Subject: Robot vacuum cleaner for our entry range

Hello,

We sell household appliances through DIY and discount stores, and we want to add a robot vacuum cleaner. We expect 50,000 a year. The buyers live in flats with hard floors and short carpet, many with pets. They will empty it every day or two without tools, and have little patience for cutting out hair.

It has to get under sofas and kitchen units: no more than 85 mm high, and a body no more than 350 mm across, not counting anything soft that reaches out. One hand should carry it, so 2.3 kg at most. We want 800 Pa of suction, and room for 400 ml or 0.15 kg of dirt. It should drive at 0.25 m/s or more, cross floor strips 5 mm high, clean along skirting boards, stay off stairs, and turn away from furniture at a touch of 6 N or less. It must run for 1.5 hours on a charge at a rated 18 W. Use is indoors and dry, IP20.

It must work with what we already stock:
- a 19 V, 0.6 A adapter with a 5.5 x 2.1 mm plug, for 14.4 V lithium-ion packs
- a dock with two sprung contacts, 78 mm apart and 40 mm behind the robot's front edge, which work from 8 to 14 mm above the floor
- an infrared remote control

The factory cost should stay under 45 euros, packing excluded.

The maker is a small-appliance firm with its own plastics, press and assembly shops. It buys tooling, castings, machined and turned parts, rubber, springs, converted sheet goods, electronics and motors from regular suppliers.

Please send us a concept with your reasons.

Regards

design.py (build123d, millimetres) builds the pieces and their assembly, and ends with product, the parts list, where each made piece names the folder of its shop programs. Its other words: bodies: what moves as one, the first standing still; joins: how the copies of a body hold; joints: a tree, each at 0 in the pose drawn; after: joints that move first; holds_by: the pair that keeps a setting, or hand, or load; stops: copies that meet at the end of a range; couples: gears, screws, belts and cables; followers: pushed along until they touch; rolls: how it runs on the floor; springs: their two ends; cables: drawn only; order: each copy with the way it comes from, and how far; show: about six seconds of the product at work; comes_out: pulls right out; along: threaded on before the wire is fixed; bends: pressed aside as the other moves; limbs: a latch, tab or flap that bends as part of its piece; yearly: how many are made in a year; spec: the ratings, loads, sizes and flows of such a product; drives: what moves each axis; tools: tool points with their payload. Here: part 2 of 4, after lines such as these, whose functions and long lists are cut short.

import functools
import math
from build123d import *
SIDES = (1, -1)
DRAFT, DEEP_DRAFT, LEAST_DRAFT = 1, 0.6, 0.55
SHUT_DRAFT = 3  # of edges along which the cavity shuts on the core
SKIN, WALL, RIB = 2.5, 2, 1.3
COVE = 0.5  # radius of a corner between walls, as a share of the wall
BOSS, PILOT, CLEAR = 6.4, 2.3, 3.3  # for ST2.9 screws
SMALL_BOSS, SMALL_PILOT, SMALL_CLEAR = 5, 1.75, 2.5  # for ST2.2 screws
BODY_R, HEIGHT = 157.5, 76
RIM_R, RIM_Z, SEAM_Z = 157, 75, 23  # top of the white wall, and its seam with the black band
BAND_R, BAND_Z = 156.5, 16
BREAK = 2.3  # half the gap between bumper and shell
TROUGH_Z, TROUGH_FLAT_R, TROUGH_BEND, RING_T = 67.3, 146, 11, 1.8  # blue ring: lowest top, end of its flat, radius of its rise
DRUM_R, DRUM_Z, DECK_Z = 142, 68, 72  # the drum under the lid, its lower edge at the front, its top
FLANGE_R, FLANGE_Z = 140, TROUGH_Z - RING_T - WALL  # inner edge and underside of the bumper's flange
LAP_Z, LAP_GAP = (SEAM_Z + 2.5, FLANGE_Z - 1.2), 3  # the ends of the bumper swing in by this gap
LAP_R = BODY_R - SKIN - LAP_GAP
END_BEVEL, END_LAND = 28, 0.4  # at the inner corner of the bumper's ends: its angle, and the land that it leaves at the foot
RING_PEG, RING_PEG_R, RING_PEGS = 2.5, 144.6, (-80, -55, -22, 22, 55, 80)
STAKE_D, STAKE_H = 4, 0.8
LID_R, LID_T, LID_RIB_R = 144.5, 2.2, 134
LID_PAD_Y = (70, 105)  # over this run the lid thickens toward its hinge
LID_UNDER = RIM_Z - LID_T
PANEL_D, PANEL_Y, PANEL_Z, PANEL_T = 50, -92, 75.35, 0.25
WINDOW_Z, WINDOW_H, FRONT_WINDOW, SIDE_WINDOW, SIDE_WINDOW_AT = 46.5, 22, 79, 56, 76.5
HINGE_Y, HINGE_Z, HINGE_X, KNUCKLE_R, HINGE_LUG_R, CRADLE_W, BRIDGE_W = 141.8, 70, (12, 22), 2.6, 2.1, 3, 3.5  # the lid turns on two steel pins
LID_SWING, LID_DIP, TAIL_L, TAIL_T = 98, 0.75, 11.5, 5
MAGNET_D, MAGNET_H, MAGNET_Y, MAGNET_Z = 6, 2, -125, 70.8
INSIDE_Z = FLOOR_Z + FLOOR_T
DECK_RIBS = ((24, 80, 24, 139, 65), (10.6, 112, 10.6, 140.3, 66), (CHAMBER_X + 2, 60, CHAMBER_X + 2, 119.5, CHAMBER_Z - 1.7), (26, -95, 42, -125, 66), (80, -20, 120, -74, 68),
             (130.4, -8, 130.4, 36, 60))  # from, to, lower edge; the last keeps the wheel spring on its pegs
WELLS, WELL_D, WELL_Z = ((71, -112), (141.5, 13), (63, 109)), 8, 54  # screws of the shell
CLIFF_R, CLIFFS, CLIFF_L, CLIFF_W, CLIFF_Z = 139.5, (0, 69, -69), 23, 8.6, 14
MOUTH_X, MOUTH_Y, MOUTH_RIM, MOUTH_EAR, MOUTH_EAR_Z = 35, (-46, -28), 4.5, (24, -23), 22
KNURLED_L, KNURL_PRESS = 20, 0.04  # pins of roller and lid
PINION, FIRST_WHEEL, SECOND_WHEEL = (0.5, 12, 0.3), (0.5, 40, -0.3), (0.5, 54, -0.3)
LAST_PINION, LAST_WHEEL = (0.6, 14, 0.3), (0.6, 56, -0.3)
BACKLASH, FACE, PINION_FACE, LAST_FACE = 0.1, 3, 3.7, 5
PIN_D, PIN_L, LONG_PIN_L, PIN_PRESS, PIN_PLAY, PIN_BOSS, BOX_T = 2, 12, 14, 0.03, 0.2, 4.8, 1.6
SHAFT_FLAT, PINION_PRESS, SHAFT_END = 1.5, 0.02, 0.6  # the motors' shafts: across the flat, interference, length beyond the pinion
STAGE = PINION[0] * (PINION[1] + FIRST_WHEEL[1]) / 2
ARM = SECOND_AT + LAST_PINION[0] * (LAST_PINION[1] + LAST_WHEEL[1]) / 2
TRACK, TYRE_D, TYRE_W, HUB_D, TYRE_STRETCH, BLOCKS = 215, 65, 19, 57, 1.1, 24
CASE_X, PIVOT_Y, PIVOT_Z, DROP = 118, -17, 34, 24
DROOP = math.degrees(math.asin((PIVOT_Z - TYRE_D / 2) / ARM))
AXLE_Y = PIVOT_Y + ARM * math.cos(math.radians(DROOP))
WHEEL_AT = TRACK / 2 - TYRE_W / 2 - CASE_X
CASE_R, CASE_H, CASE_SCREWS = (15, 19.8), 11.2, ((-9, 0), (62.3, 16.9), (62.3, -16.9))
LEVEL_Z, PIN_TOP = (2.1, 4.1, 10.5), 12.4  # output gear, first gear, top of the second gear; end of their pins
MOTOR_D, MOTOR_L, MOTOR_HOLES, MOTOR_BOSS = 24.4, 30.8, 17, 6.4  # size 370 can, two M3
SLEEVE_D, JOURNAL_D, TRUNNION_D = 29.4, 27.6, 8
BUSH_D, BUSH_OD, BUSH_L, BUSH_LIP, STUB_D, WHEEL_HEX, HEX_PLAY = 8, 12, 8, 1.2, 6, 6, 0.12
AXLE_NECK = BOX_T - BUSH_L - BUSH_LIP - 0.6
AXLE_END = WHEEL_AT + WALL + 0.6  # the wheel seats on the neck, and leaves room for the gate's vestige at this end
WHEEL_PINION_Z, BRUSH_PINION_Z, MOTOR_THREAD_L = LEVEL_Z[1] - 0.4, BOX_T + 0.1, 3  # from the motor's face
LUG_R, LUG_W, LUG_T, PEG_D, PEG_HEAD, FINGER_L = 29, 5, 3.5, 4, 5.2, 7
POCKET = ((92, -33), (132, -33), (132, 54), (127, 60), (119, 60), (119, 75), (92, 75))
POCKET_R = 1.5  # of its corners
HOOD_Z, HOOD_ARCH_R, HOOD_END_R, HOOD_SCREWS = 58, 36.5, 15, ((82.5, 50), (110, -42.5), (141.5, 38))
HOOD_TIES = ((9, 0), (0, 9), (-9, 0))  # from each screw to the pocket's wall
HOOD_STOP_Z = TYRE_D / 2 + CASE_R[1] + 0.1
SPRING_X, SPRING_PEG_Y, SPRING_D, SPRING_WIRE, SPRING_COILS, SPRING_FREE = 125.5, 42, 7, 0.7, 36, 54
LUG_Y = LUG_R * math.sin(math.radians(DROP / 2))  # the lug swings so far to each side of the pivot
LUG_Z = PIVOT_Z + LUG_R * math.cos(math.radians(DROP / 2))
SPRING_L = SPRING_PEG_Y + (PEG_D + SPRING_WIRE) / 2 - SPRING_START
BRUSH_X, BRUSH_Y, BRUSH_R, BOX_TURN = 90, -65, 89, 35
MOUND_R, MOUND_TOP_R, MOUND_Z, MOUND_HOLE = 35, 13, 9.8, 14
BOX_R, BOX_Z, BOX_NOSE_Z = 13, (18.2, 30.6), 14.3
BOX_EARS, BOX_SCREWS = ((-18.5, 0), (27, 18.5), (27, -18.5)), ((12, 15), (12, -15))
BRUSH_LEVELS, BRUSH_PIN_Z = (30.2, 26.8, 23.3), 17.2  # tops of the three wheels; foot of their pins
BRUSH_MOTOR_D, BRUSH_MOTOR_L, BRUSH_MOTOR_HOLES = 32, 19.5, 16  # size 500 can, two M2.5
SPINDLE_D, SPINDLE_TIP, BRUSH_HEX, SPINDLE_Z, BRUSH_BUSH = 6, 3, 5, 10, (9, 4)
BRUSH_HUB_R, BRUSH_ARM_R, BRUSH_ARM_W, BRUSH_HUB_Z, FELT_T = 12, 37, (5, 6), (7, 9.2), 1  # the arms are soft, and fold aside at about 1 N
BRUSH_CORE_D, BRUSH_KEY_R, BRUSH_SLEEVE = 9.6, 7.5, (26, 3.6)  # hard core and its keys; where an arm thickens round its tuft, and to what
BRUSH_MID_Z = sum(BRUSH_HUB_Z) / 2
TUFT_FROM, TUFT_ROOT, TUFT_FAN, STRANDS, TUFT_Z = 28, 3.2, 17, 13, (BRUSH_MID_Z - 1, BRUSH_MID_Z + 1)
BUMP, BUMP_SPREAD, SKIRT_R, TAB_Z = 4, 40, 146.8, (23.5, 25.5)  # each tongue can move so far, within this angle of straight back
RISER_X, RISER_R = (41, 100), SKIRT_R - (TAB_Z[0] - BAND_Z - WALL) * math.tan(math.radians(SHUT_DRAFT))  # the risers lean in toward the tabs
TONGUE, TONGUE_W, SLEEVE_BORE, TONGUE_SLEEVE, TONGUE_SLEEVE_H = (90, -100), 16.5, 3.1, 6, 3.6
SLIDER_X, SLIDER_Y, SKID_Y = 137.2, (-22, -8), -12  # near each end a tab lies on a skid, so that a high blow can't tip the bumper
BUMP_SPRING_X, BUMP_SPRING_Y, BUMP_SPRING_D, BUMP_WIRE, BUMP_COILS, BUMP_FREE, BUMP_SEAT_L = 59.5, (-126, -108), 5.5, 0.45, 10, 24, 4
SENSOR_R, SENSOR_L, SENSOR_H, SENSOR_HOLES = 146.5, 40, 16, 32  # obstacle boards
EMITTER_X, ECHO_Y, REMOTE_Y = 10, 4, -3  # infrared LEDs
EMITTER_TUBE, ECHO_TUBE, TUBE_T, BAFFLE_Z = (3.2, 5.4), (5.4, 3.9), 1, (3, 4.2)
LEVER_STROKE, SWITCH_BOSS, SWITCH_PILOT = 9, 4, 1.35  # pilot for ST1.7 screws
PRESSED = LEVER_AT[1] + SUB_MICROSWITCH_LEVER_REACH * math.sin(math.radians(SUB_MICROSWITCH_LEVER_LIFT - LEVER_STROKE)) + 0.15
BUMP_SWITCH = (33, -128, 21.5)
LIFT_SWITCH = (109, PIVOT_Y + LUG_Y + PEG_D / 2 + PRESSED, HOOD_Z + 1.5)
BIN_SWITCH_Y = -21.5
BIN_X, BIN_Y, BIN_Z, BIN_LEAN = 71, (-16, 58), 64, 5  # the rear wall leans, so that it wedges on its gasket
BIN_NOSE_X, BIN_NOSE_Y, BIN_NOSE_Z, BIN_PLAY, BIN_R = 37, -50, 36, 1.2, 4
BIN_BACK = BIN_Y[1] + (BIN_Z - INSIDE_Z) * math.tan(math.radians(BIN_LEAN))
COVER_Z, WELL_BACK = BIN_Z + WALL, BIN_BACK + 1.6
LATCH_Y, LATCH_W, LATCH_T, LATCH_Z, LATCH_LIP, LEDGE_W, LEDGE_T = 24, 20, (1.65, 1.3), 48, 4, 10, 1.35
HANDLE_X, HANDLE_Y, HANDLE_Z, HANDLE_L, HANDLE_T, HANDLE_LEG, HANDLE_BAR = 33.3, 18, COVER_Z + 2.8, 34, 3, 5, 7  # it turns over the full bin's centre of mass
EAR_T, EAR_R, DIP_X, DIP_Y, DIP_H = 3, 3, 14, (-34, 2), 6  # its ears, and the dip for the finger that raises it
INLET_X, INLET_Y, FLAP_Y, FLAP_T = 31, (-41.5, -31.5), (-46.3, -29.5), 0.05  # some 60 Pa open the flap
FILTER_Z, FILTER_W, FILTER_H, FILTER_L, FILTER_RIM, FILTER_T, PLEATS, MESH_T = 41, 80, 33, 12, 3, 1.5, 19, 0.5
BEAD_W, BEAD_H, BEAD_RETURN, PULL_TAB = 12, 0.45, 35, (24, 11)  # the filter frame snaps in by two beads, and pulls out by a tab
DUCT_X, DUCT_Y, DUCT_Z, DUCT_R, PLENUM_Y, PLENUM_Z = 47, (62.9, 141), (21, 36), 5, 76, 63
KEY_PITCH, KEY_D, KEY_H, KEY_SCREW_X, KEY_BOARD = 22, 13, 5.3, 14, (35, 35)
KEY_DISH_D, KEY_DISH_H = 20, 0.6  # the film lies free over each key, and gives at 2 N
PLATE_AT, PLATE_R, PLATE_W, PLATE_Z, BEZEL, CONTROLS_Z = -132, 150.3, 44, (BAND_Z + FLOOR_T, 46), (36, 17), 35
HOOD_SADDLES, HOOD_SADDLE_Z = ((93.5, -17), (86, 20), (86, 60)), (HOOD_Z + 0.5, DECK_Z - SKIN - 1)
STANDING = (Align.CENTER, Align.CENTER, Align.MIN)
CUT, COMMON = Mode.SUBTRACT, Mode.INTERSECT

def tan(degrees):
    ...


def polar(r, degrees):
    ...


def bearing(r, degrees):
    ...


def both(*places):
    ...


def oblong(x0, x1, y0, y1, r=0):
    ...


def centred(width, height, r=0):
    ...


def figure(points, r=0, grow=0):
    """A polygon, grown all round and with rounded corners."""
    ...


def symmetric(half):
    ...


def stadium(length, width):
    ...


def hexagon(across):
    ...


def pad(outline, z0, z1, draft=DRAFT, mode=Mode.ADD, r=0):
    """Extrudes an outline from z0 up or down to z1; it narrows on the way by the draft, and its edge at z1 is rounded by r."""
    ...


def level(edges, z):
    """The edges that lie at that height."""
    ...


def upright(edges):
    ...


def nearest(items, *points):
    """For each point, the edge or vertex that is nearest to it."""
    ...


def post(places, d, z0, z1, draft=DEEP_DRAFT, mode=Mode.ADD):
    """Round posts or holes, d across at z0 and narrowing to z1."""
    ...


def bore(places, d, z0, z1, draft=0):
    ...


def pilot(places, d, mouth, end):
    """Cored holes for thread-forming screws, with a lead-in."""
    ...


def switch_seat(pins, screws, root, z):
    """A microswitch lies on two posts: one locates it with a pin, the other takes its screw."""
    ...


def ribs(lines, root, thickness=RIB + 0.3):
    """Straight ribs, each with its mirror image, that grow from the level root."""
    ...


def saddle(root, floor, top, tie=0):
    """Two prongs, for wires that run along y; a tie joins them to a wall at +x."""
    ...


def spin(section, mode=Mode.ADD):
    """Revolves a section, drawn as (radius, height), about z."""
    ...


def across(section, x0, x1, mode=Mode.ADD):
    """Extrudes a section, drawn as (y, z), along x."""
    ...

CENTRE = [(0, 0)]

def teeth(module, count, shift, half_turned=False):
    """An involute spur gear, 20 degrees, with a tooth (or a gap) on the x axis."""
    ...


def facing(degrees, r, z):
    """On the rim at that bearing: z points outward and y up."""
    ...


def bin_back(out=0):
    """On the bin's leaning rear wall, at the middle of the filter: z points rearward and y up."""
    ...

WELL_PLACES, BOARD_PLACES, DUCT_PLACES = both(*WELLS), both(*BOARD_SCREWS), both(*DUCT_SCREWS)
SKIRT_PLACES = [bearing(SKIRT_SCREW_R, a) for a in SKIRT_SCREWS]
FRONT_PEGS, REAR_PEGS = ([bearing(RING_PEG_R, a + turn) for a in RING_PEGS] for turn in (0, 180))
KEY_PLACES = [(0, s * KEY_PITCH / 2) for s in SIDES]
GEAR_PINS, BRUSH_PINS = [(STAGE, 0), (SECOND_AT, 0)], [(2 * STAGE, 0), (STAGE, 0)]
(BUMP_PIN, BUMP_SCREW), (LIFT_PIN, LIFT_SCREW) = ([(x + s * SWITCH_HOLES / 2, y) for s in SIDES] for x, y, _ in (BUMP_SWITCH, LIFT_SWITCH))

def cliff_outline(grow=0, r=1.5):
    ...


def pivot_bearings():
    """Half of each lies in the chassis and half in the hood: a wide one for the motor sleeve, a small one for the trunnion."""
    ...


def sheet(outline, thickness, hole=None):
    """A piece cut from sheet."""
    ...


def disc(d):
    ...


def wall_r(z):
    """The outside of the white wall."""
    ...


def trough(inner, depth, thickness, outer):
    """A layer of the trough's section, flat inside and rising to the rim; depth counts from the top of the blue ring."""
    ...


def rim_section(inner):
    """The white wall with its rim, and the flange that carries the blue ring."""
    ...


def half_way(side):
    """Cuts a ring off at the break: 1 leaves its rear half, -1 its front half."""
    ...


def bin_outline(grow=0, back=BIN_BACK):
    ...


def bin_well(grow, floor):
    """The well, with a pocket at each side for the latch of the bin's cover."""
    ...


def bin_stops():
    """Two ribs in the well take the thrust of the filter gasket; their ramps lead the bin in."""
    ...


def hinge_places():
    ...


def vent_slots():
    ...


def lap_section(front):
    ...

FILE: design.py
def underlap(grow, front):
    """At each break the shell reaches nearly to the bumper's end, behind the line of its wall and below its flange, and hides the inside. Grown, it is the web that carries this lap."""
    (low, top), t, inner, outer = LAP_Z, 1.5, DRUM_R + 1.5 - grow, LAP_R + (LAP_GAP + 0.6) * grow
    lean = (top - low) * tan(SHUT_DRAFT)
    with BuildPart() as lap:
        spin(figure([(inner, top - t), (LAP_R - t - lean, top - t), (LAP_R - t, low), (outer, low), (outer - (0.45 if grow else lean), top + 4.7 * grow),
                     (inner - grow, top + 1.7 * grow)]))
        across(lap_section(front), -170, 170, COMMON)
    return lap.part


def hinge_window(grow=0):
    half = (HINGE_X[1] - HINGE_X[0]) / 2 + 0.1 + grow
    return oblong(-half, half, -4.5 - grow, TAIL_T + 1 + grow)


def tail_rooms():
    """Under the hinge pins, the windows flare downward."""
    foot = FLANGE_Z - 0.3
    with BuildPart() as rooms:
        with Locations(*hinge_places()):
            pad(hinge_window((HINGE_Z - foot) * tan(SHUT_DRAFT) - 0.12), foot, HINGE_Z, SHUT_DRAFT)
    return rooms.part


def hinge_lugs():
    """At both sides of the left knuckle, on the drum's wall."""
    root, r = FLANGE_Z + 0.5, HINGE_LUG_R
    with BuildPart() as lugs:
        with BuildSketch(Plane.YZ):
            with Locations((HINGE_Y, HINGE_Z)):
                Circle(r)
                add(figure([(-4, root - HINGE_Z), (r + 0.1, root - HINGE_Z), (r, 0), (0, r - 0.3), (-4, r - 0.3)]))
        extrude(amount=2 * HINGE_X[1])
        pad(oblong(HINGE_X[0] - CRADLE_W - 1, HINGE_X[1] + CRADLE_W + BRIDGE_W + 0.2, DRUM_R - 10, BODY_R), root, RIM_Z, SHUT_DRAFT, COMMON)
        bore(CENTRE, 2 * DRUM_R - WALL, FLANGE_Z, RIM_Z)
    return lugs.part


def pin_groove(bridge):
    """The left hinge pin lies in cradles that are open at the top, and its outer end under a bridge."""
    r, split = (PIN_D + PIN_PLAY) / 2, HINGE_X[1] + CRADLE_W
    start, end, depth = (split, split + BRIDGE_W + 0.3, FLANGE_Z - 0.3 - HINGE_Z) if bridge else (HINGE_X[0] - CRADLE_W - 1.5, split, 3)
    with BuildPart() as groove:
        with BuildSketch(Plane.YZ.offset(start)):
            with Locations((HINGE_Y, HINGE_Z)):
                Circle(r)
                add(figure(symmetric([(r, 0), (r + abs(depth) * tan(DEEP_DRAFT), depth)])))
        extrude(amount=end - start)
        if bridge:
            pad(oblong(0, end, DRUM_R - 10, BODY_R), HINGE_Z + depth, DECK_Z, SHUT_DRAFT, COMMON)
    return groove.part


def with_mirror(*parts):
    return [*parts, *[part.mirror(Plane.YZ) for part in parts]]


def well_notches():
    """For the fan duct, and for the lead of the bin switch."""
    half = DUCT_X + 0.5 + (PLENUM_Z - INSIDE_Z) * tan(SHUT_DRAFT)
    with BuildPart() as notches:
        pad(oblong(-half, half, BIN_Y[1], PLENUM_Y), INSIDE_Z, PLENUM_Z + 0.6, SHUT_DRAFT)
        pad(oblong(BIN_NOSE_X - 3.2, BIN_NOSE_X + 6.2, BIN_SWITCH_Y - 5.2, BIN_SWITCH_Y + 1.2), INSIDE_Z, INSIDE_Z + 7, SHUT_DRAFT)
    return notches.part


def plate_notch():
    half = BEZEL[0] / 2 + 0.3 + (CONTROLS_Z - SEAM_Z) * tan(SHUT_DRAFT)
    with BuildPart() as notch:
        with Locations(Rot(0, 0, PLATE_AT)):
            pad(oblong(-half, half, -BODY_R - 2, -PLATE_R), SEAM_Z, CONTROLS_Z + BEZEL[1] / 2 + 0.1, SHUT_DRAFT)
    return notch.part


@functools.cache
def make_upper_shell():
    under = DECK_Z - SKIN

    def drum(foot):
        with BuildSketch() as section:
            add(figure([(0, DECK_Z), (DRUM_R - 0.6, DECK_Z), (DRUM_R, DECK_Z - 0.6), (DRUM_R + (DECK_Z - foot) * tan(DRAFT), foot),
                        (DRUM_R - WALL + (under - foot) * tan(DRAFT), foot), (DRUM_R - WALL, under), (0, under)]))
            fillet(nearest(section.vertices(), (DRUM_R - WALL, under)), COVE * SKIN)
        return section.sketch

    with BuildSketch() as rear:
        add([rim_section(DRUM_R - 1), drum(FLANGE_Z)])
        fillet(nearest(rear.vertices(), (DRUM_R, TROUGH_Z - RING_T)), COVE * WALL)
    with BuildPart() as shell:
        spin(rear.sketch)
        add(underlap(1, 0))
        half_way(1)
        add(underlap(0, 0.5 - BREAK))
        spin(drum(DRUM_Z))
        add(bin_well(WALL, INSIDE_Z + 0.4))
        fillet(level(shell.edges(Select.NEW), under), COVE * SKIN)
        ribs(DECK_RIBS, under + 0.5)
        add(bin_well(0, INSIDE_Z), mode=CUT)
        add(bin_stops())
        add(well_notches(), mode=CUT)
        # turret under the button panel
        with Locations((0, PANEL_Y)):
            post(CENTRE, PANEL_D - 0.3, under, PANEL_Z, DRAFT)
            pad(disc(PANEL_D - 2 * WALL), under, PANEL_Z - WALL, DRAFT, CUT, COVE * WALL)
            post(both((KEY_SCREW_X, 0)), SMALL_BOSS, PANEL_Z - WALL, PANEL_Z - KEY_H)
            pilot(both((KEY_SCREW_X, 0)), SMALL_PILOT, PANEL_Z - KEY_H, PANEL_Z)
            bore(KEY_PLACES, KEY_D, PANEL_Z - WALL, PANEL_Z)
            bore(KEY_PLACES, KEY_DISH_D, PANEL_Z, PANEL_Z - KEY_DISH_H)
        # screw bosses; those at the sides hang from the flange
        inner = [p for p in WELL_PLACES if math.hypot(*p) < DRUM_R - BOSS]
        outer = [p for p in WELL_PLACES if p not in inner]
        post(inner, BOSS + 0.3, under + 0.5, WELL_Z)
        post(outer, BOSS + 0.2, FLANGE_Z + WALL - 0.3, WELL_Z)
        with BuildPart():
            post(outer, BOSS + 0.2, FLANGE_Z, under + 0.5, 0)
            post(CENTRE, 2 * DRUM_R - WALL, FLANGE_Z, DECK_Z, 0, COMMON)
        pilot(inner, PILOT, WELL_Z, under)
        pilot(outer, PILOT, WELL_Z, FLANGE_Z + 0.5)
        # seat of the lid's magnet
        post([(0, MAGNET_Y)], MAGNET_D + 7, under, MAGNET_Z - MAGNET_H - 1.8, 20)
        bore([(0, MAGNET_Y)], MAGNET_D + 4, DECK_Z, MAGNET_Z - 0.2)
        bore([(0, MAGNET_Y)], MAGNET_D + 0.1, MAGNET_Z, MAGNET_Z - MAGNET_H - 0.2)
        # hinge, with a window for each knuckle and its tail
        add(with_mirror(hinge_lugs()))
        with Locations(*hinge_places()):
            pad(hinge_window(), RIM_Z, HINGE_Z, DRAFT, CUT)
        add(tail_rooms(), mode=CUT)
        for bridge in (False, True):
            add(with_mirror(pin_groove(bridge)), mode=CUT)
        bore(REAR_PEGS, RING_PEG + 0.1, FLANGE_Z - 1, TROUGH_Z)
        add(vent_slots(), mode=CUT)
        add(plate_notch(), mode=CUT)
    return shell.part


def ring_reliefs():
    """In the rear ring: room for the hinge, and for the edge of the open lid"""
    lugs = HINGE_X[1] + CRADLE_W + BRIDGE_W + 0.5
    with BuildPart() as reliefs:
        pad(oblong(-lugs, lugs, 130, HINGE_Y + HINGE_LUG_R + 0.5), FLANGE_Z, RIM_Z, 0)
        pad(oblong(-lugs, lugs, 130, LID_R + 3.8, 3), TROUGH_Z - LID_DIP, RIM_Z, 0)
        with Locations(*hinge_places()):
            pad(hinge_window(), FLANGE_Z, RIM_Z, 0)
    return reliefs.part


def blue_ring(side, staked=True):
    """A half ring; its pegs pass through the flange and are heat-staked below it."""
    pegs, foot = REAR_PEGS if side > 0 else FRONT_PEGS, FLANGE_Z
    inner, outer = DRUM_R + 0.4 if side > 0 else FLANGE_R, RIM_R - SKIN - 0.1
    with BuildSketch() as section:  # its lower edges clear the rounded corners of the trough
        add(trough(inner, 0, RING_T, outer))
        fillet(nearest(section.vertices(), (outer, TROUGH_Z)), COVE * SKIN)
        if side > 0:
            fillet(nearest(section.vertices(), (inner, TROUGH_Z - RING_T)), 0.8)
    with BuildPart() as ring:
        spin(section.sketch)
        half_way(side)
        if side > 0:
            add(ring_reliefs(), mode=CUT)
        post(pegs, RING_PEG, TROUGH_Z - RING_T, foot - (0 if staked else STAKE_H * (STAKE_D / RING_PEG) ** 2))
        if staked:
            post(pegs, STAKE_D, foot, foot - STAKE_H, 0)
    return ring.part


def make_front_ring():
    return blue_ring(-1)


def make_rear_ring():
    return blue_ring(1)


def lid_section():
    crown = HEIGHT - RIM_Z
    with BuildSketch() as section:
        with BuildLine():
            top = RadiusArc((0, HEIGHT), (LID_R - 0.05, RIM_Z), (LID_R ** 2 + crown ** 2) / (2 * crown))
            Polyline(top @ 0, (0, LID_UNDER + 0.3), (LID_RIB_R - 55, LID_UNDER + 0.3), (LID_RIB_R - 5, LID_UNDER), (LID_R, LID_UNDER), top @ 1)
        make_face()
        fillet(section.vertices().filter_by(lambda v: v.X > 1).sort_by(Axis.Y)[-1], 1)
    return section.sketch


def lid_knuckle():
    """The left knuckle. Its tail is drawn as it lies under the deck, and turned back to the shut lid."""
    r, stop = KNUCKLE_R, DECK_Z - SKIN - HINGE_Z
    tail, top = [(-TAIL_L, stop), (2 - TAIL_L, stop), (0, stop - 0.5), (0, -TAIL_T), (-3, -TAIL_T), (-TAIL_L, stop - WALL)], LID_UNDER - HINGE_Z + 0.3
    with BuildPart() as knuckle:
        with BuildSketch(Plane.YZ):
            with Locations((HINGE_Y, HINGE_Z)):
                Circle(r)
                add(figure([(-r, 0), (0, -1), polar(TAIL_T, LID_SWING - 90), (2, top), (-r - 0.05, top)]))
                add(figure(tail), rotation=LID_SWING)
                Circle((PIN_D - KNURL_PRESS) / 2, mode=CUT)
        extrude(amount=HINGE_X[1])
        pad(oblong(HINGE_X[0] + 0.2, HINGE_X[1] - 0.2, DRUM_R - 10, BODY_R), LID_UNDER + 0.3, HINGE_Z - TAIL_L - 1, SHUT_DRAFT, COMMON)
    return knuckle.part


def make_lid():
    inside = LID_UNDER + 0.5
    with BuildPart() as heel:
        post(CENTRE, 2 * (DRUM_R - 0.8), inside, DECK_Z, 20)
        across(figure([(LID_PAD_Y[0], inside), (LID_PAD_Y[1], DECK_Z), (LID_R, DECK_Z), (LID_R, inside)]), -LID_R, LID_R, COMMON)
    with BuildPart() as lid:
        spin(lid_section())
        add(heel.part)
        spin(figure([(LID_RIB_R - RIB, inside), (LID_RIB_R - RIB + 0.05, DECK_Z), (LID_RIB_R - 0.05, DECK_Z), (LID_RIB_R, inside)]))
        post(both((BIN_NOSE_X - 10, sum(MOUTH_Y) / 2), (BIN_X - 20, BIN_Y[1] - 12)), 3, inside, COVER_Z, 2)  # they hold the bin down on its gaskets
        add(with_mirror(lid_knuckle()))
        post([(0, MAGNET_Y)], MAGNET_D + 2.8, inside, MAGNET_Z, 0)
        bore([(0, MAGNET_Y)], MAGNET_D + 0.1, MAGNET_Z, MAGNET_Z + MAGNET_H)
        bore([(0, PANEL_Y)], PANEL_D + 0.6, DECK_Z, HEIGHT)
    return lid.part


def make_button_panel():
    return sheet(disc(PANEL_D - 0.5), PANEL_T)


def make_light_guide():
    with BuildPart() as guide:
        pad(centred(KEY_D + 4, KEY_PITCH + KEY_D + 4, 7), -1, 0, 0)
        post(KEY_PLACES, KEY_D - 0.2, 0, WALL - KEY_DISH_H, 0)
        with Locations(*KEY_PLACES):
            pad(centred(7, 7, 0.5), -1, WALL, 0, CUT)
    return guide.part


def window_opening(side, reach=BODY_R + 1):
    """The opening in the bumper: 0 at the front, 1 and -1 at the sides, where it is drawn off square to the robot."""
    if side:
        x, y = bearing(math.sqrt((wall_r(WINDOW_Z) - SKIN / 2) ** 2 - (SIDE_WINDOW / 2) ** 2), side * SIDE_WINDOW_AT)
        place, length = Pos(0, y) * facing(side * 90, 120, WINDOW_Z), (SIDE_WINDOW + 1) * math.sin(math.radians(SIDE_WINDOW_AT)) + 0.3
    else:
        place, length = facing(0, 120, WINDOW_Z), FRONT_WINDOW + 0.2
    with BuildPart() as opening:
        with BuildSketch(place):
            SlotOverall(length, WINDOW_H + 0.2)
        extrude(amount=reach - 120)
    return opening.part


def end_bevel():
    """It narrows toward the flange, so that the parting leans across the bumper's left end."""
    foot = -BREAK - 0.3 + (HEIGHT - SEAM_Z) * tan(DEEP_DRAFT)
    with BuildPart() as bevel:
        with Locations(Location((BODY_R - END_LAND, foot), END_BEVEL)):
            pad(oblong(-2 * SKIN, SKIN, 0, 2 * SKIN), SEAM_Z, FLANGE_Z)
    return bevel.part


def make_bumper():
    with BuildPart() as tubes:  # the skirt's screws go into these; they are cored from above, under the blue ring
        post(SKIRT_PLACES, BOSS + 0.6, RIM_Z, SEAM_Z)
        spin(trough(FLANGE_R, -TROUGH_BEND + 1, TROUGH_BEND + RING_T - 0.5, BODY_R), CUT)
    with BuildPart() as bumper:
        spin(rim_section(FLANGE_R))
        half_way(-1)
        add(with_mirror(end_bevel()), mode=CUT)
        add(tubes.part)
        bore(SKIRT_PLACES, 4.4, DECK_Z, SEAM_Z + 7, DEEP_DRAFT)
        pilot(SKIRT_PLACES, SMALL_PILOT, SEAM_Z, SEAM_Z + 7)
        bore(FRONT_PEGS, RING_PEG + 0.1, FLANGE_Z - 1, TROUGH_Z)
        add([window_opening(side) for side in (0, *SIDES)], mode=CUT)
    return bumper.part


def curved_skin(outer, inner):
    """A layer of the white wall between two depths, as a window's own axes see it."""
    low, high = WINDOW_Z - WINDOW_H, WINDOW_Z + WINDOW_H
    with BuildPart() as ring:
        spin(figure([(wall_r(low) - outer, low), (wall_r(high) - outer, high), (wall_r(high) - inner, high), (wall_r(low) - inner, low)]))
    return ring.part.moved(facing(0, SENSOR_R, WINDOW_Z).inverse())


def window(length):
    """A dark lens with a flange behind the wall, and two bosses for its obstacle board, which lies on z = 0."""
    depth, holes = BODY_R - SENSOR_R + 1, both((SENSOR_HOLES / 2, 0))
    with BuildPart() as flange:
        pad(stadium(length + 4, WINDOW_H + 4), 0, depth, 0)
        add(curved_skin(SKIN + 0.05, SKIN + 1.25), mode=COMMON)
    with BuildPart() as hollow:
        pad(stadium(length - 4, WINDOW_H - 4), 0, depth, 0)
        add(curved_skin(WALL, depth), mode=COMMON)
    with BuildPart() as lens:
        pad(stadium(length, WINDOW_H), 0, depth, 0)
        add(curved_skin(0.05, SKIN + 0.5), mode=COMMON)
        add(flange.part)
        add(hollow.part, mode=CUT)
        post(holes, SMALL_BOSS - 0.5, depth - 3, 0)
        pilot(holes, SMALL_PILOT, 0, depth - 4)
    return lens.part


def make_front_window():
    return window(FRONT_WINDOW)


def make_side_window():
    return window(SIDE_WINDOW)


def light_tubes(grow, z0, z1, mode=Mode.ADD):
    for places, (width, height) in ((both((EMITTER_X, 0)), EMITTER_TUBE), ([(0, ECHO_Y)], ECHO_TUBE)):
        with Locations(*places):
            pad(centred(width + 2 * grow, height + 2 * grow, 0.3 + grow), z0, z1, DEEP_DRAFT, mode)


def make_sensor_baffle():
    """Black tubes from board to lens keep the LEDs' own light from the phototransistor. The window's bosses locate it, and the board shuts it in"""
    (low, high), depth = BAFFLE_Z, BODY_R - SENSOR_R
    with BuildPart() as baffle:
        pad(centred(SENSOR_L + 1, SENSOR_H - 1, 3), low, high, 0)
        pad(oblong(-5.5, 5.5, -SENSOR_H, REMOTE_Y + 3.4, 1), low, high, 0, CUT)  # the remote receiver looks out here
        for end in (0, depth):
            light_tubes(TUBE_T + 0.1, low, end)
        light_tubes(0, 0, depth, CUT)
        add(curved_skin(-WALL, WALL + 0.05), mode=CUT)
        bore(both((SENSOR_HOLES / 2, 0)), SMALL_BOSS - 0.4, low, high)
    return baffle.part


def tongue_slot():
    """The springs seat the sleeve in its point, which centres the bumper; from there it widens, so that the bumper gives sideways too."""
    with BuildSketch() as slot:
        with BuildLine():
            end = CenterArc((0, 0), BUMP, -90 - BUMP_SPREAD, 2 * BUMP_SPREAD)
            Polyline(end @ 1, (0, 0), end @ 0)
        make_face()
        offset(amount=TONGUE_SLEEVE / 2)
    return slot.sketch


def skirt_tabs():
    """On each side: a slotted tongue, a finger for the spring, a hook that holds the bump switch pressed, and the tab for the skid."""
    (x, y), front, hook = TONGUE, -BODY_R, BUMP_SWITCH[1] + PRESSED
    with BuildSketch() as tabs:
        add(oblong(x - TONGUE_W / 2, x + TONGUE_W / 2, front, y + TONGUE_SLEEVE + 0.5, 4))
        add(tongue_slot().moved(Pos(x, y)), mode=CUT)
        add(oblong(BUMP_SPRING_X - 4, BUMP_SPRING_X + 4, front, BUMP_SPRING_Y[0]))
        add(oblong(BUMP_SPRING_X - 1.9, BUMP_SPRING_X + 1.9, front, BUMP_SPRING_Y[0] + BUMP_SEAT_L, 1))
        add(oblong(RISER_X[0] + 2, RISER_X[0] + 7, front, hook + 3))
        add(oblong(BUMP_SWITCH[0] + 2, RISER_X[0] + 7, hook, hook + 3))
        add(oblong(SLIDER_X, BODY_R, *SLIDER_Y, 2))
        Circle(SKIRT_R + 1, mode=COMMON)
        mirror(about=Plane.YZ)
    return tabs.sketch


def make_bumper_skirt():
    shelf, lip, top = BAND_Z + WALL, BODY_R - SKIN - 0.2, SEAM_Z + 2
    with BuildSketch() as riser:
        add(figure([(SKIRT_R, shelf), (SKIRT_R + WALL, shelf), (SKIRT_R + WALL - 0.2, TAB_Z[1]), (RISER_R, TAB_Z[1]), (RISER_R, TAB_Z[0])]))
        add(oblong(SKIRT_R, SKIRT_R + 2 * WALL, BAND_Z, shelf))
        fillet(nearest(riser.vertices(), (SKIRT_R + WALL, shelf)), COVE * WALL)
    with BuildSketch() as band:
        add(figure([(SKIRT_R, BAND_Z), (BAND_R - 1, BAND_Z), (BAND_R - 0.1, BAND_Z + 1), (BAND_R, SEAM_Z), (lip, SEAM_Z), (lip - 0.1, top),
                    (lip - 1.4, top), (lip - 1.55, shelf), (SKIRT_R, shelf)]))
        fillet(nearest(band.vertices(), (lip - 1.55, shelf)), COVE * WALL)
    with BuildPart() as risers:
        spin(riser.sketch)
        with BuildPart(mode=COMMON):
            with Locations(*both((sum(RISER_X) / 2, -BODY_R / 2))):
                pad(centred(RISER_X[1] - RISER_X[0], BODY_R), shelf, TAB_Z[1])
            pad(oblong(-BODY_R, BODY_R, SLIDER_Y[0] - 1, SLIDER_Y[1] + 1), shelf, TAB_Z[1])
    with BuildPart() as skirt:
        spin(band.sketch)
        pad(oblong(-170, 170, -BREAK - 0.5, 170), TAB_Z[1], BAND_Z - 1, SHUT_DRAFT, CUT)
        bore(SKIRT_PLACES, BOSS + 0.4, SEAM_Z, top)
        post(SKIRT_PLACES, BOSS + 1, shelf, SEAM_Z)
        add(risers.part)
        pad(skirt_tabs(), *TAB_Z, 0)
        with Locations(*[Rot(0, 0, a) for a in CLIFFS]):  # room for the cliff sensors, whichever way the bumper moves
            pad(cliff_outline(WALL + 0.6 + BUMP, 1.5 + BUMP), BAND_Z, shelf, 0, CUT)
        bore(SKIRT_PLACES, 4.9, BAND_Z, SEAM_Z - WALL, DRAFT)
        bore(SKIRT_PLACES, SMALL_CLEAR, SEAM_Z - WALL, SEAM_Z)
    return skirt.part


def make_tongue_sleeve():
    shank = TAB_Z[1] - TAB_Z[0] + 0.3
    with BuildPart() as sleeve:
        spin(figure([(SLEEVE_BORE / 2, 0), (TONGUE_SLEEVE / 2 - 0.3, 0), (TONGUE_SLEEVE / 2, 0.3), (TONGUE_SLEEVE / 2, shank), (TONGUE_W / 2 - 0.5, shank),
                     (TONGUE_W / 2 - 0.5, TONGUE_SLEEVE_H), (SLEEVE_BORE / 2, TONGUE_SLEEVE_H)]))
    return sleeve.part


def make_bumper_spring():
    with BuildPart() as spring:
        spin(oblong(BUMP_SPRING_D / 2 - BUMP_WIRE, BUMP_SPRING_D / 2, 0, BUMP_SPRING_Y[1] - BUMP_SPRING_Y[0]))
    return spring.part


# Wheel modules

def case_outline(inset=0):
    (near, far), flare = (r - inset for r in CASE_R), math.degrees(math.acos((CASE_R[0] - CASE_R[1]) / ARM))
    with BuildSketch() as outline:
        with BuildLine():
            nose = CenterArc((0, 0), near, flare, 360 - 2 * flare)
            tail = CenterArc((ARM, 0), far, -flare, 2 * flare)
            Line(nose @ 1, tail @ 0)
            Line(tail @ 1, nose @ 0)
        make_face()
    return outline.sketch


@functools.cache
def make_left_gear_case():
    lean, shoulder = 90 + DROOP + DROP / 2, POCKET[0][0] + 0.2 - CASE_X
    with BuildPart() as case:
        pad(case_outline(), 0, CASE_H, DEEP_DRAFT)
        pad(case_outline(BOX_T), CASE_H, BOX_T, DEEP_DRAFT, CUT, COVE * BOX_T)
        post(CASE_SCREWS, SMALL_BOSS + 0.4, 0, CASE_H)
        post(GEAR_PINS[:1], PIN_BOSS, BOX_T, LEVEL_Z[1] - 0.2, 0)
        post(GEAR_PINS[1:], PIN_BOSS, 0, PIN_TOP - LONG_PIN_L - 1)
        # motor sleeve, whose end is the inner journal
        post(CENTRE, SLEEVE_D, 0, shoulder, 0.8)
        post(CENTRE, JOURNAL_D, shoulder, shoulder - 3)
        pad(disc(MOTOR_D + 0.8), shoulder - 3, 0, DEEP_DRAFT, CUT, COVE * BOX_T)
        post([(ARM, 0)], BUSH_OD + 2 * WALL, 0, BOX_T - BUSH_L - BUSH_LIP)
        fillet(level(case.edges(Select.LAST), 0), COVE * BOX_T)
        # lug, with a peg for the spring and a finger for the lift switch
        with Locations(Rot(0, 0, lean)):
            pad(oblong(CASE_R[0] - 1, LUG_R + LUG_W / 2, -LUG_W / 2, LUG_W / 2), 0, LUG_T)
            post([(LUG_R, 0)], PEG_D + 0.1, LUG_T, CASE_H + 1)
            post([(LUG_R, 0)], PEG_D + 0.08, 0, -FINGER_L)
        bore(CENTRE, MOTOR_BOSS + 0.1, 0, BOX_T)
        bore([(0, s * MOTOR_HOLES / 2) for s in SIDES], CLEAR, 0, BOX_T)
        for pin, length in zip(GEAR_PINS, (PIN_L, LONG_PIN_L)):  # the pins' holes are blind in case and cover
            bore([pin], PIN_D - PIN_PRESS, PIN_TOP - length, LEVEL_Z[1])
        bore([(ARM, 0)], BUSH_OD + 0.06, BOX_T, BOX_T - BUSH_L, LEAST_DRAFT)  # the bush is shut in between the lip and the gear
        bore([(ARM, 0)], BUSH_D + 1, BOX_T - BUSH_L, BOX_T - BUSH_L - BUSH_LIP)
        pilot(CASE_SCREWS, SMALL_PILOT, CASE_H, BOX_T)
    return case.part


def make_right_gear_case():
    with BuildPart() as case:
        add(mirror(make_left_gear_case(), Plane.XZ, mode=Mode.PRIVATE))
    return case.part


def make_gear_cover():
    top, shoulder = CASE_H + BOX_T, POCKET[1][0] - 0.2 - CASE_X
    with BuildPart() as lip:
        pad(case_outline(BOX_T + 0.15), CASE_H, CASE_H - 1, 0)
        pad(case_outline(BOX_T + 1.15), CASE_H, CASE_H - 1, 0, CUT)
        bore(CASE_SCREWS, SMALL_BOSS + 0.8, CASE_H, CASE_H - 1)
    with BuildPart() as cover:
        pad(case_outline(0.1), CASE_H, top, 0)
        post(CASE_SCREWS, SMALL_BOSS + 1.4, CASE_H, top, 0)
        add(lip.part)
        post(CENTRE, TRUNNION_D + 3, top, shoulder, DRAFT)
        post(CENTRE, TRUNNION_D, shoulder, shoulder + 2.6, DRAFT)
        post(GEAR_PINS[:1], PIN_BOSS, CASE_H, LEVEL_Z[1] + FACE + PINION_FACE + 0.2, 0)
        post(GEAR_PINS[1:], PIN_BOSS, CASE_H, LEVEL_Z[2] + 0.2, 0)
        post([(ARM, 0)], STUB_D + 3.4, CASE_H, LEVEL_Z[0] + LAST_FACE + 0.2, DRAFT)
        post(GEAR_PINS, PIN_BOSS, top, top + 0.6, 0)
        post(CENTRE, 3, CASE_H, WHEEL_PINION_Z + PINION_FACE + SHAFT_END + 0.4, 0)  # keeps the pinion on its shaft
        bore(CENTRE, TRUNNION_D - 3.2, shoulder + 2.6, top, DRAFT)
        pilot(GEAR_PINS, PIN_D + 0.1, LEVEL_Z[2] + 0.2, PIN_TOP + 0.2)
        bore([(ARM, 0)], STUB_D + 0.3, LEVEL_Z[0] + LAST_FACE, top, DEEP_DRAFT)  # greased; 90 rpm at 0.5 MPa
        bore(CASE_SCREWS, SMALL_CLEAR, top, CASE_H)
        bore(CASE_SCREWS, 4.4, top, top - 1.1, 45)
    return cover.part


def flatted_shaft(less=0):
    with BuildSketch() as section:
        Circle((PIN_D - less) / 2)
        add(oblong(SHAFT_FLAT - PIN_D / 2, PIN_D, -PIN_D, PIN_D), mode=CUT)
    return section.sketch


def make_motor_pinion():
    with BuildPart() as pinion:
        extrude(teeth(*PINION), PINION_FACE)
        pad(flatted_shaft(PINION_PRESS), 0, PINION_FACE, 0, CUT)
    return pinion.part


def cluster(wheel, pinion, face):
    with BuildPart() as gear:
        extrude(teeth(*wheel, True), FACE)
        extrude(teeth(*pinion), FACE + face)
        spin(oblong(4.6, wheel[0] * wheel[1] / 2 - 2.2, 0, 1.2), CUT)
        bore(CENTRE, PIN_D + PIN_PLAY, 0, FACE + face)
    return gear.part


def make_first_gear():
    return cluster(FIRST_WHEEL, PINION, PINION_FACE)

def make_second_gear():
    return cluster(SECOND_WHEEL, LAST_PINION, LEVEL_Z[2] - FACE - BOX_T - 0.2)


def make_axle_gear():
    low, high, neck, end = LEVEL_Z[0], LEVEL_Z[0] + LAST_FACE, AXLE_NECK, AXLE_END
    with BuildPart() as gear:
        extrude(teeth(*LAST_WHEEL, True).moved(Pos(0, 0, low)), LAST_FACE)
        spin(figure([(4.6, high), (4.7, low + 2.2), (13.9, low + 2.2), (14, high)]), CUT)
        post(CENTRE, BUSH_D + 2, low, BOX_T + 0.2, 0)
        post(CENTRE, BUSH_D - 0.1, low, neck, LEAST_DRAFT)
        pad(hexagon(WHEEL_HEX), neck, end, DEEP_DRAFT)
        post(CENTRE, STUB_D + 0.05, high, CASE_H + BOX_T - 0.2, LEAST_DRAFT)
        bore(CENTRE, 3.4, CASE_H + BOX_T, neck, DEEP_DRAFT)
        pilot(CENTRE, PILOT, end, neck)
    return gear.part


def tyre_keys(grow=0):
    with BuildSketch() as keys:
        with PolarLocations(HUB_D / 2 - 0.5, 6):
            Rectangle(2.6 + grow, 2 + grow)
    return keys.sketch


def make_wheel():
    boss = AXLE_NECK - WHEEL_AT
    with BuildPart() as wheel:
        post(CENTRE, HUB_D + 0.2, 0, TYRE_W)
        pad(disc(HUB_D - 2 * WALL - 0.8), TYRE_W, WALL, DEEP_DRAFT, CUT, COVE * WALL)
        post(CENTRE, WHEEL_HEX + 2 * WALL + 0.6, WALL, boss)
        with PolarLocations(0, 6, 30):
            pad(oblong(4.5, HUB_D / 2 - 1.5, -0.75, 0.75), WALL, boss - 1.5, DEEP_DRAFT)
        pad(tyre_keys(), 0, TYRE_W, DEEP_DRAFT)
        spin(figure([(HUB_D / 2 - 6, 0), (HUB_D / 2 - 5.5, 0.5), (HUB_D / 2 - 5, 0)]), CUT)
        pad(hexagon(WHEEL_HEX + HEX_PLAY), boss, WALL, DEEP_DRAFT, CUT)
        bore(CENTRE, CLEAR, 0, WALL)
    return wheel.part


def make_tyre():
    r, row = TYRE_D / 2, TYRE_W / 2 - 1.5
    with BuildPart() as tyre:  # it is stretched over the wheel
        spin(figure([(0, 0), (r - 1, 0), (r - 0.1, 1.5), (r, TYRE_W / 2), (r - 0.1, TYRE_W - 1.5), (r - 1, TYRE_W), (0, TYRE_W)]))
        bore(CENTRE, HUB_D - TYRE_STRETCH, 0, TYRE_W, DEEP_DRAFT)
        pad(tyre_keys(0.1), 0, TYRE_W, DEEP_DRAFT, CUT)
        for edge, end, turn in ((0, row, 0), (TYRE_W, TYRE_W - row, 180 / BLOCKS)):
            with PolarLocations(r, BLOCKS, turn):
                pad(centred(3.2, 2.8), edge, end, DRAFT, CUT)
    return tyre.part


@functools.cache
def hood_body(inset):
    """A box over motor and gear case, with an arch over the tyre."""
    grow, top, edge = WALL - inset, HOOD_Z - inset, (1 + COVE) * WALL - inset
    front, back, side, lean = POCKET[0][1] - grow, POCKET[-1][1] + grow, POCKET[-2][0] + grow, (top - PIVOT_Z) * tan(DEEP_DRAFT)
    sides = [(x, y - 5) for x, y in POCKET[:2]] + [*POCKET[2:-2]] + [(x, y + 5) for x, y in POCKET[-2:]]
    with BuildSketch() as section:
        add(figure([(front, PIVOT_Z), (back, PIVOT_Z), (back - lean, top), (front + lean, top)]))
        fillet(section.vertices().group_by(Axis.Y)[-1], HOOD_END_R - inset)
    with BuildPart() as arch:
        across(Pos(AXLE_Y, TYRE_D / 2) * disc(2 * (HOOD_ARCH_R - inset)), 80, 140)
        pad(oblong(70, side - 0.4, -20, 90), top - 1, HEIGHT, DRAFT, COMMON)
        fillet(nearest(arch.edges(), (side, AXLE_Y, HEIGHT)), edge)
    with BuildPart() as body:
        across(section.sketch, 80, 140)
        add(arch.part)
        fillet(nearest(body.edges(), (side, AXLE_Y, top)), COVE * WALL)
        pad(figure(sides, POCKET_R + grow, grow), PIVOT_Z, HEIGHT, DEEP_DRAFT, COMMON)
        fillet(nearest(body.edges(), (80, 0, top), (140, 0, top)), edge)
    return body.part


@functools.cache
def make_left_wheel_hood():
    side_x, peg_end = POCKET[-2][0] + WALL, POCKET[1][0] - 2.5
    stop = PIVOT_Y + (HOOD_Z - PIVOT_Z) * tan(DROP / 2) + LUG_W / 2 / math.cos(math.radians(DROP / 2))
    with BuildSketch() as tie_foot:  # rounds the corners between the wall and a saddle's tie
        add([oblong(-1.5, 1, -1, 1), oblong(0.05, 1, -3, 3)])
        fillet(nearest(tie_foot.vertices(), *[(0, s) for s in SIDES]), COVE * WALL)
    with BuildPart() as hood:
        add(hood_body(0))
        for (ex, ey), (dx, dy) in zip(HOOD_SCREWS, HOOD_TIES):
            pad(Pos(ex + dx / 2, ey + dy / 2) * centred(8 + abs(dx), 8 + abs(dy), 3), PIVOT_Z, PIVOT_Z + WALL, 0)
        with Locations(HOOD_SADDLES[0]):
            saddle(HOOD_Z - WALL, *HOOD_SADDLE_Z)
        with Locations(*HOOD_SADDLES[1:]):
            saddle(PIVOT_Z, *HOOD_SADDLE_Z, tie=2.2)
        for _, y in HOOD_SADDLES[1:]:
            with Locations((POCKET[0][0] - WALL, y)):
                pad(tie_foot.sketch, PIVOT_Z, HOOD_Z - 2 * WALL, DEEP_DRAFT)
        add(hood_body(WALL), mode=CUT)
        pad(oblong(side_x - 1.2, POCKET[1][0] + 0.5, AXLE_Y - 0.8, AXLE_Y + 0.8), HOOD_Z - 1, HOOD_STOP_Z)  # upper stop of the arm
        pad(oblong(CASE_X - FINGER_L - 1, POCKET[1][0] - 1, PIVOT_Y - LUG_Y - 4, stop), PIVOT_Z + 10, HOOD_Z + 1, 0, CUT)  # its end is the lower stop
        pad(oblong(side_x - 0.7, POCKET[1][0] - 1, SPRING_PEG_Y - PEG_HEAD / 2 - 1, SPRING_PEG_Y + PEG_HEAD / 2 + 1), HOOD_Z - WALL - 1, HOOD_Z + 1.2, 0, CUT)
        across(Pos(SPRING_PEG_Y, LUG_Z) * disc(PEG_D), side_x - 1.5, peg_end)
        across(Pos(SPRING_PEG_Y, LUG_Z) * disc(PEG_HEAD), peg_end - 1.5, peg_end)
        post([LIFT_SCREW], SWITCH_BOSS, HOOD_Z - WALL, HOOD_Z - 2 * WALL)
        switch_seat([LIFT_PIN], [LIFT_SCREW], HOOD_Z, LIFT_SWITCH[2])
        add(pivot_bearings(), mode=CUT)
        bore(HOOD_SCREWS, CLEAR, PIVOT_Z, PIVOT_Z + WALL)
    return hood.part


def make_right_wheel_hood():
    with BuildPart() as hood:
        add(mirror(make_left_wheel_hood(), Plane.YZ, mode=Mode.PRIVATE))
    return hood.part


def make_wheel_spring():
    eye = (SPRING_D - SPRING_WIRE) / 2
    with BuildPart() as spring:
        spin(oblong(SPRING_D / 2 - SPRING_WIRE, SPRING_D / 2, 2 * eye, SPRING_L - 2 * eye))
        for z, root in ((eye, eye), (SPRING_L - eye, SPRING_L - 2 * eye - 1)):
            with Locations(Location((0, 0, z), (90, 0, 0))):
                Torus(eye, SPRING_WIRE / 2)
            post([(eye, 0)], SPRING_WIRE - 0.1, root, root + eye + 1, 0)
        pad(centred(2 * SPRING_D, 2 * SPRING_D), 0, SPRING_L, 0, COMMON)
    return spring.part


# Side brushes

def box_outline(inset=0):
    return Pos(1.5 * STAGE, 0) * stadium(3 * STAGE + 2 * (BOX_R - inset), 2 * (BOX_R - inset))


def make_brush_box():
    low, top = BOX_Z
    with BuildPart() as box:
        pad(box_outline(), low, top, DEEP_DRAFT)
        pad(box_outline(BOX_T), top, low + BOX_T, DEEP_DRAFT, CUT, COVE * BOX_T)
        post(BOX_SCREWS, SMALL_BOSS + 0.4, low, top)
        post(BRUSH_PINS[:1], PIN_BOSS, low + BOX_T, BRUSH_LEVELS[0] - FACE - PINION_FACE - 0.2)
        post(CENTRE, BRUSH_BUSH[0] + 2 * WALL, low, BOX_NOSE_Z)
        fillet(level(box.edges(Select.LAST), low), COVE * BOX_T)
        post(BRUSH_PINS, PIN_BOSS, low, BRUSH_PIN_Z - 1, 0)
        post([(3 * STAGE, 0)], 3, low + BOX_T, top + BOX_T - BRUSH_PINION_Z - PINION_FACE - SHAFT_END - 0.4)  # keeps the pinion on its shaft
        bore(CENTRE, BRUSH_BUSH[0] - 0.01, BOX_NOSE_Z, BOX_NOSE_Z + BRUSH_BUSH[1], LEAST_DRAFT)
        bore(CENTRE, SPINDLE_D + 0.6, BOX_NOSE_Z, top, DRAFT)
        bore(BRUSH_PINS, PIN_D - PIN_PRESS, BRUSH_PIN_Z, top)  # the pins' holes are blind in box and cover
        pilot(BOX_SCREWS, SMALL_PILOT, top, low + BOX_T)
    return box.part


def make_brush_cover():
    low, top, motor = BOX_Z[1], BOX_Z[1] + BOX_T, [(3 * STAGE, 0)]
    with BuildPart() as cover:
        with BuildSketch(Plane.XY.offset(low)):
            add(box_outline())
            with Locations(*motor):
                Circle(BRUSH_MOTOR_D / 2 - 1)
            for x, y in BOX_EARS + BOX_SCREWS:
                with Locations(Location((x, y), 90 if y else 0) * Pos(-math.copysign(4, y or x), 0)):
                    SlotOverall(15, 7)
        extrude(amount=BOX_T)
        pad(box_outline(BOX_T + 0.15), low, low - 0.3, 0)
        pad(box_outline(BOX_T + 0.75), low, low - 0.3, 0, CUT)
        post(BRUSH_PINS[:1], PIN_BOSS, low, BRUSH_LEVELS[0] + 0.2, 0)
        post(BRUSH_PINS[1:], PIN_BOSS, low, BRUSH_LEVELS[1] + 0.2)
        post(CENTRE, SPINDLE_TIP + 3.4, low, BRUSH_LEVELS[1] + 0.4)
        bore(BRUSH_PINS, PIN_D + 0.1, BRUSH_PIN_Z + LONG_PIN_L + 0.2, BRUSH_LEVELS[1])
        bore(CENTRE, SPINDLE_TIP + 0.2, top, BRUSH_LEVELS[1])  # greased; 150 rpm at 0.3 MPa
        bore(motor, MOTOR_BOSS + 0.1, top, low)
        bore([(3 * STAGE, s * BRUSH_MOTOR_HOLES / 2) for s in SIDES], 2.8, top, low)
        bore(BOX_EARS, CLEAR, top, low)
        bore(BOX_SCREWS, SMALL_CLEAR, top, low)
    return cover.part


def make_brush_gear():
    high = BRUSH_LEVELS[2]
    with BuildPart() as gear:
        extrude(teeth(*FIRST_WHEEL, True).moved(Pos(0, 0, high - FACE)), FACE)
        spin(oblong(4.6, 7.8, high - 1.2, high), CUT)
        post(CENTRE, SPINDLE_D + 2, high - FACE, BOX_Z[0] + BOX_T + 0.2, 0)
        post(CENTRE, SPINDLE_D - 0.07, high - FACE, BOX_NOSE_Z, LEAST_DRAFT)
        pad(hexagon(BRUSH_HEX), BOX_NOSE_Z, SPINDLE_Z, DEEP_DRAFT)
        post(CENTRE, SPINDLE_TIP + 1, high, BRUSH_LEVELS[1] + 0.2)
        post(CENTRE, SPINDLE_TIP, high, BOX_Z[1] + 1, 0)
        pilot(CENTRE, SMALL_PILOT + 0.05, SPINDLE_Z, high - 0.5)
    return gear.part


def brush_core():
    """The outside of the hard hub: a boss with six keys, which the arms are moulded over."""
    with BuildPart() as core:
        post(CENTRE, BRUSH_CORE_D, BRUSH_HUB_Z[0], BOX_NOSE_Z - FELT_T)
        with PolarLocations(0, 6, 30):
            pad(oblong(0, BRUSH_KEY_R, -1.5, 1.5), BRUSH_HUB_Z[0], BRUSH_MID_Z, 0)
    return core.part


def make_brush_hub():
    with BuildPart() as hub:
        add(brush_core())
        pad(hexagon(BRUSH_HEX + HEX_PLAY), BOX_NOSE_Z - FELT_T, SPINDLE_Z, DEEP_DRAFT, CUT)
        bore(CENTRE, 6, BRUSH_HUB_Z[0], SPINDLE_Z - 1.2)
        bore(CENTRE, SMALL_CLEAR, BRUSH_HUB_Z[0], SPINDLE_Z)
    return hub.part


def make_brush_arms():
    """Moulded over the hub and the roots of the tufts."""
    (neck, sleeve), (start, height) = BRUSH_ARM_W, BRUSH_SLEEVE
    with BuildPart() as arms:
        for way, face in zip((-1, 1), BRUSH_HUB_Z):
            post(CENTRE, 2 * BRUSH_HUB_R, BRUSH_MID_Z, face, 30)
            with PolarLocations(0, 3):
                pad(oblong(0, start + 1, -neck / 2, neck / 2), BRUSH_MID_Z, face, 10)
                pad(oblong(start, BRUSH_ARM_R, -sleeve / 2, sleeve / 2, 1), BRUSH_MID_Z, BRUSH_MID_Z + way * height / 2, 10)
        add(brush_core(), mode=CUT)
        with PolarLocations(0, 3):
            pad(oblong(TUFT_FROM, BRUSH_ARM_R, -TUFT_ROOT / 2, TUFT_ROOT / 2), *TUFT_Z, 0, CUT)
    return arms.part


def make_felt_washer():
    return sheet(disc(MOUND_HOLE - 1), FELT_T, disc(BRUSH_HEX + 1))


def make_tuft():
    """Nylon bristles, fused at the root; they fan out and bend down to the floor."""
    (low, high), parted, landed = TUFT_Z, BRUSH_ARM_R + 14, BRUSH_R - 22
    with BuildPart() as tuft:
        with BuildSketch():
            with BuildLine():
                flare = TangentArc((BRUSH_ARM_R, TUFT_ROOT / 2), (BRUSH_R, TUFT_FAN / 2), tangent=(1, 0.05))
                Polyline(flare @ 1, (BRUSH_R, 0), (TUFT_FROM, 0), (TUFT_FROM, TUFT_ROOT / 2), flare @ 0)
            make_face()
            mirror(about=Plane.XZ)
            Circle(BRUSH_R, mode=COMMON)
            for k in range(1, STRANDS):
                share = k / STRANDS - 0.5
                tip, start = share * (TUFT_FAN + 0.5), parted + 7 * (k % 3)
                add(figure([(start, tip * (start - BRUSH_ARM_R - 3) / (BRUSH_R - BRUSH_ARM_R - 2)), (BRUSH_R + 1, tip - 0.25), (BRUSH_R + 1, tip + 0.25)]), mode=CUT)
        extrude(amount=high + 1)
        with BuildSketch(Plane.XZ):
            with BuildLine():
                under = Spline((BRUSH_ARM_R + 0.5, low), (landed, 0.1), tangents=((1, -0.1), (1, 0)))
                over = Spline((BRUSH_ARM_R + 0.5, high), (landed, 1.1), tangents=((1, -0.15), (1, -0.02)))
                Polyline(under @ 1, (BRUSH_R + 1, 0.1), (BRUSH_R + 1, 0.6), over @ 1)
                Polyline(under @ 0, (0, low), (0, high), over @ 0)
            make_face()
        extrude(amount=TUFT_FAN, both=True, mode=COMMON)
    return tuft.part


# Bin, filter and air duct

def behind_bin(out, mode=CUT):
    """All that lies behind the bin's leaning rear wall, moved out by so much."""
    with Locations(bin_back(out)):
        Box(300, 200, 100, align=STANDING, mode=mode)


def bin_body(inset, top=BIN_Z):
    """A tub with a nose that reaches over the mouth."""
    edge = (1 + COVE) * WALL - inset
    with BuildPart() as body:
        pad(oblong(inset - BIN_X, BIN_X - inset, BIN_Y[0] + inset, BIN_BACK + 1), top, INSIDE_Z + inset)
        behind_bin(-inset)
        fillet(upright(body.edges()), BIN_R)
        fillet(level(body.edges(), INSIDE_Z + inset), edge)
        pad(oblong(inset - BIN_NOSE_X, BIN_NOSE_X - inset, BIN_NOSE_Y + inset, 0, BIN_R), top, BIN_NOSE_Z + inset, r=edge)
        fillet(body.edges(Select.NEW).filter_by(lambda edge: edge.center().Z < top - 1), BIN_R)
    return body.part


def filter_outline(grow=0):
    return centred(FILTER_W + 2 * grow, FILTER_H + 2 * grow, max(2 + grow, 0.5))


def filter_opening():
    """Square to the leaning wall, but for its top edge, which is level."""
    outline = (bin_back(-WALL - 0.05) * filter_outline()).faces()
    with BuildPart() as opening:
        extrude(outline, WALL + 2, dir=Plane(bin_back()).z_dir)
        extrude(outline, WALL + 2, dir=(0, 1, 0))
    return opening.part


def make_bin():
    with BuildPart() as dust_bin:
        add(bin_body(0))
        with Locations(*both((BIN_X, LATCH_Y))):  # ledges for the cover's latches
            pad(centred(2 * LEDGE_T, LEDGE_W), BIN_Z, LATCH_Z)
        add(bin_body(WALL), mode=CUT)
        pad(oblong(-INLET_X, INLET_X, *INLET_Y, 2), BIN_NOSE_Z, BIN_NOSE_Z + WALL, 0, CUT)
        add(filter_opening(), mode=CUT)
    return dust_bin.part


def latch_face():
    """The inner face of the left latch, as (x, z): it hangs beside the wall, and flares into a lip for the finger."""
    x, knee = BIN_X + 0.35, LATCH_Z - 3
    return [(BIN_X + 0.15, BIN_Z), (x, knee), (x + LATCH_LIP, knee - LATCH_LIP)]


def finger_dip(grow, mode=Mode.ADD):
    pad(oblong(-DIP_X - grow, DIP_X + grow, DIP_Y[0] - grow, DIP_Y[1] + grow, 8 + grow), COVER_Z, COVER_Z - DIP_H - grow / 1.15, 30, mode, COVE * WALL + grow / 1.15)


def handle_holes(reach):
    with BuildPart() as holes:
        across(Pos(HANDLE_Y, HANDLE_Z) * disc(HANDLE_T + 0.3), HANDLE_X - EAR_T - 0.5, reach)
    return holes.part


def make_bin_cover():
    plug, (root, knee, tip) = 4, latch_face()
    outside = [(tip[0] + 0.9, tip[1] + 0.9), (knee[0] + LATCH_T[1], knee[1] + 0.5), (root[0] + LATCH_T[0], BIN_Z), (root[0] + LATCH_T[0] - 0.8, COVER_Z)]
    with BuildPart() as lip:  # it laps into the bin's mouth, and the suction draws the cover onto the rim
        add(bin_body(WALL + 0.2))
        pad(centred(200, 200), 0, BIN_Z - plug, 0, CUT)
        pad(bin_outline(-WALL - 1.9), BIN_Z - plug, BIN_Z, DRAFT, CUT)
    with BuildPart() as latch:
        with BuildSketch(Plane.XZ.offset(-LATCH_Y)):
            add(figure([(BIN_X - 1, COVER_Z), (BIN_X - 1, BIN_Z), root, knee, tip, *outside]))
        extrude(amount=LATCH_W / 2, both=True)
        with Locations((BIN_X, LATCH_Y)):
            pad(centred(LATCH_W, LATCH_W), COVER_Z, tip[1], DRAFT, COMMON)
            pad(centred(2 * LATCH_LIP, LEDGE_W + 0.6), LATCH_Z - 0.15, BIN_Z, 0, CUT)
    with BuildPart() as ear:
        with BuildSketch(Plane.YZ):
            with Locations((HANDLE_Y, HANDLE_Z)):
                Circle(EAR_R)
                add(figure(symmetric([(EAR_R, 0), (EAR_R + 1, COVER_Z - HANDLE_Z)])), mode=Mode.ADD)
        extrude(amount=HANDLE_X)
        pad(oblong(HANDLE_X - EAR_T - 0.3, HANDLE_X - 0.2, 0, 2 * HANDLE_Y), COVER_Z, DECK_Z, DRAFT, COMMON)
        add(handle_holes(HANDLE_X), mode=CUT)
    with BuildPart() as cover:
        pad(bin_outline(), BIN_Z, COVER_Z, 0)
        finger_dip(1.15 * WALL)
        fillet(level(cover.edges(Select.NEW), BIN_Z), COVE * WALL)
        finger_dip(0, CUT)
        add([lip.part, *with_mirror(latch.part, ear.part)])
        post(both(*[(HANDLE_X + HANDLE_LEG / 2, HANDLE_Y + s * HANDLE_L / 2) for s in SIDES]), 3, COVER_Z, HANDLE_Z - HANDLE_T / 2, 10)  # the handle lies on these
    return cover.part


def make_bin_handle():
    """A bail that lies on the cover; its legs spring apart to let the pins into the ears."""
    x = HANDLE_X + HANDLE_LEG
    with BuildSketch() as bail:
        add(oblong(-x, x, -HANDLE_L, HANDLE_L, 10))
        add(oblong(-HANDLE_X, HANDLE_X, HANDLE_BAR - HANDLE_L, HANDLE_L, 5), mode=CUT)
        add(oblong(-x, x, 2, HANDLE_L), mode=CUT)
    with BuildPart() as handle:
        for s in SIDES:
            pad(bail.sketch, 0, s * HANDLE_T / 2, 10)
        with Locations(*[Location((s * (HANDLE_X - 0.5), 0, 0), (0, 90, 0)) for s in SIDES]):
            Cylinder(HANDLE_T / 2, 4)
    return handle.part


def make_flap():
    return sheet(oblong(-INLET_X - 1.5, INLET_X + 1.5, *FLAP_Y, 2), FLAP_T)


def make_filter_frame():
    side, inside = FILTER_H / 2 - 0.1, -WALL - 0.03
    crest = inside - (BEAD_H - 0.1) / tan(BEAD_RETURN)
    bead = [(side - 0.5, inside), (side + 0.1, inside), (side + BEAD_H, crest), (side + BEAD_H, crest - 0.3), (side - 0.5, crest - 2.5)]
    with BuildPart() as frame:
        pad(filter_outline(FILTER_RIM), 0, FILTER_T, 0)
        pad(oblong(-PULL_TAB[0] / 2, PULL_TAB[0] / 2, 0, FILTER_H / 2 + FILTER_RIM + PULL_TAB[1], 4), 0, FILTER_T, 0)
        pad(filter_outline(-0.1), 0, -FILTER_L, DEEP_DRAFT)
        for s in SIDES:
            across(figure([(s * y, z) for y, z in bead]), -BEAD_W / 2, BEAD_W / 2)
        pad(filter_outline(-FILTER_T), FILTER_T, FILTER_T - FILTER_L, DEEP_DRAFT, CUT)
        with GridLocations(FILTER_W / 4 - 0.9, 0, 4, 1):
            pad(centred(FILTER_W / 4 - 2.6, FILTER_H - 5, 1), -FILTER_L, FILTER_T - FILTER_L, 0, CUT)
    return frame.part


def make_prefilter():
    return sheet(filter_outline(-0.6), MESH_T)
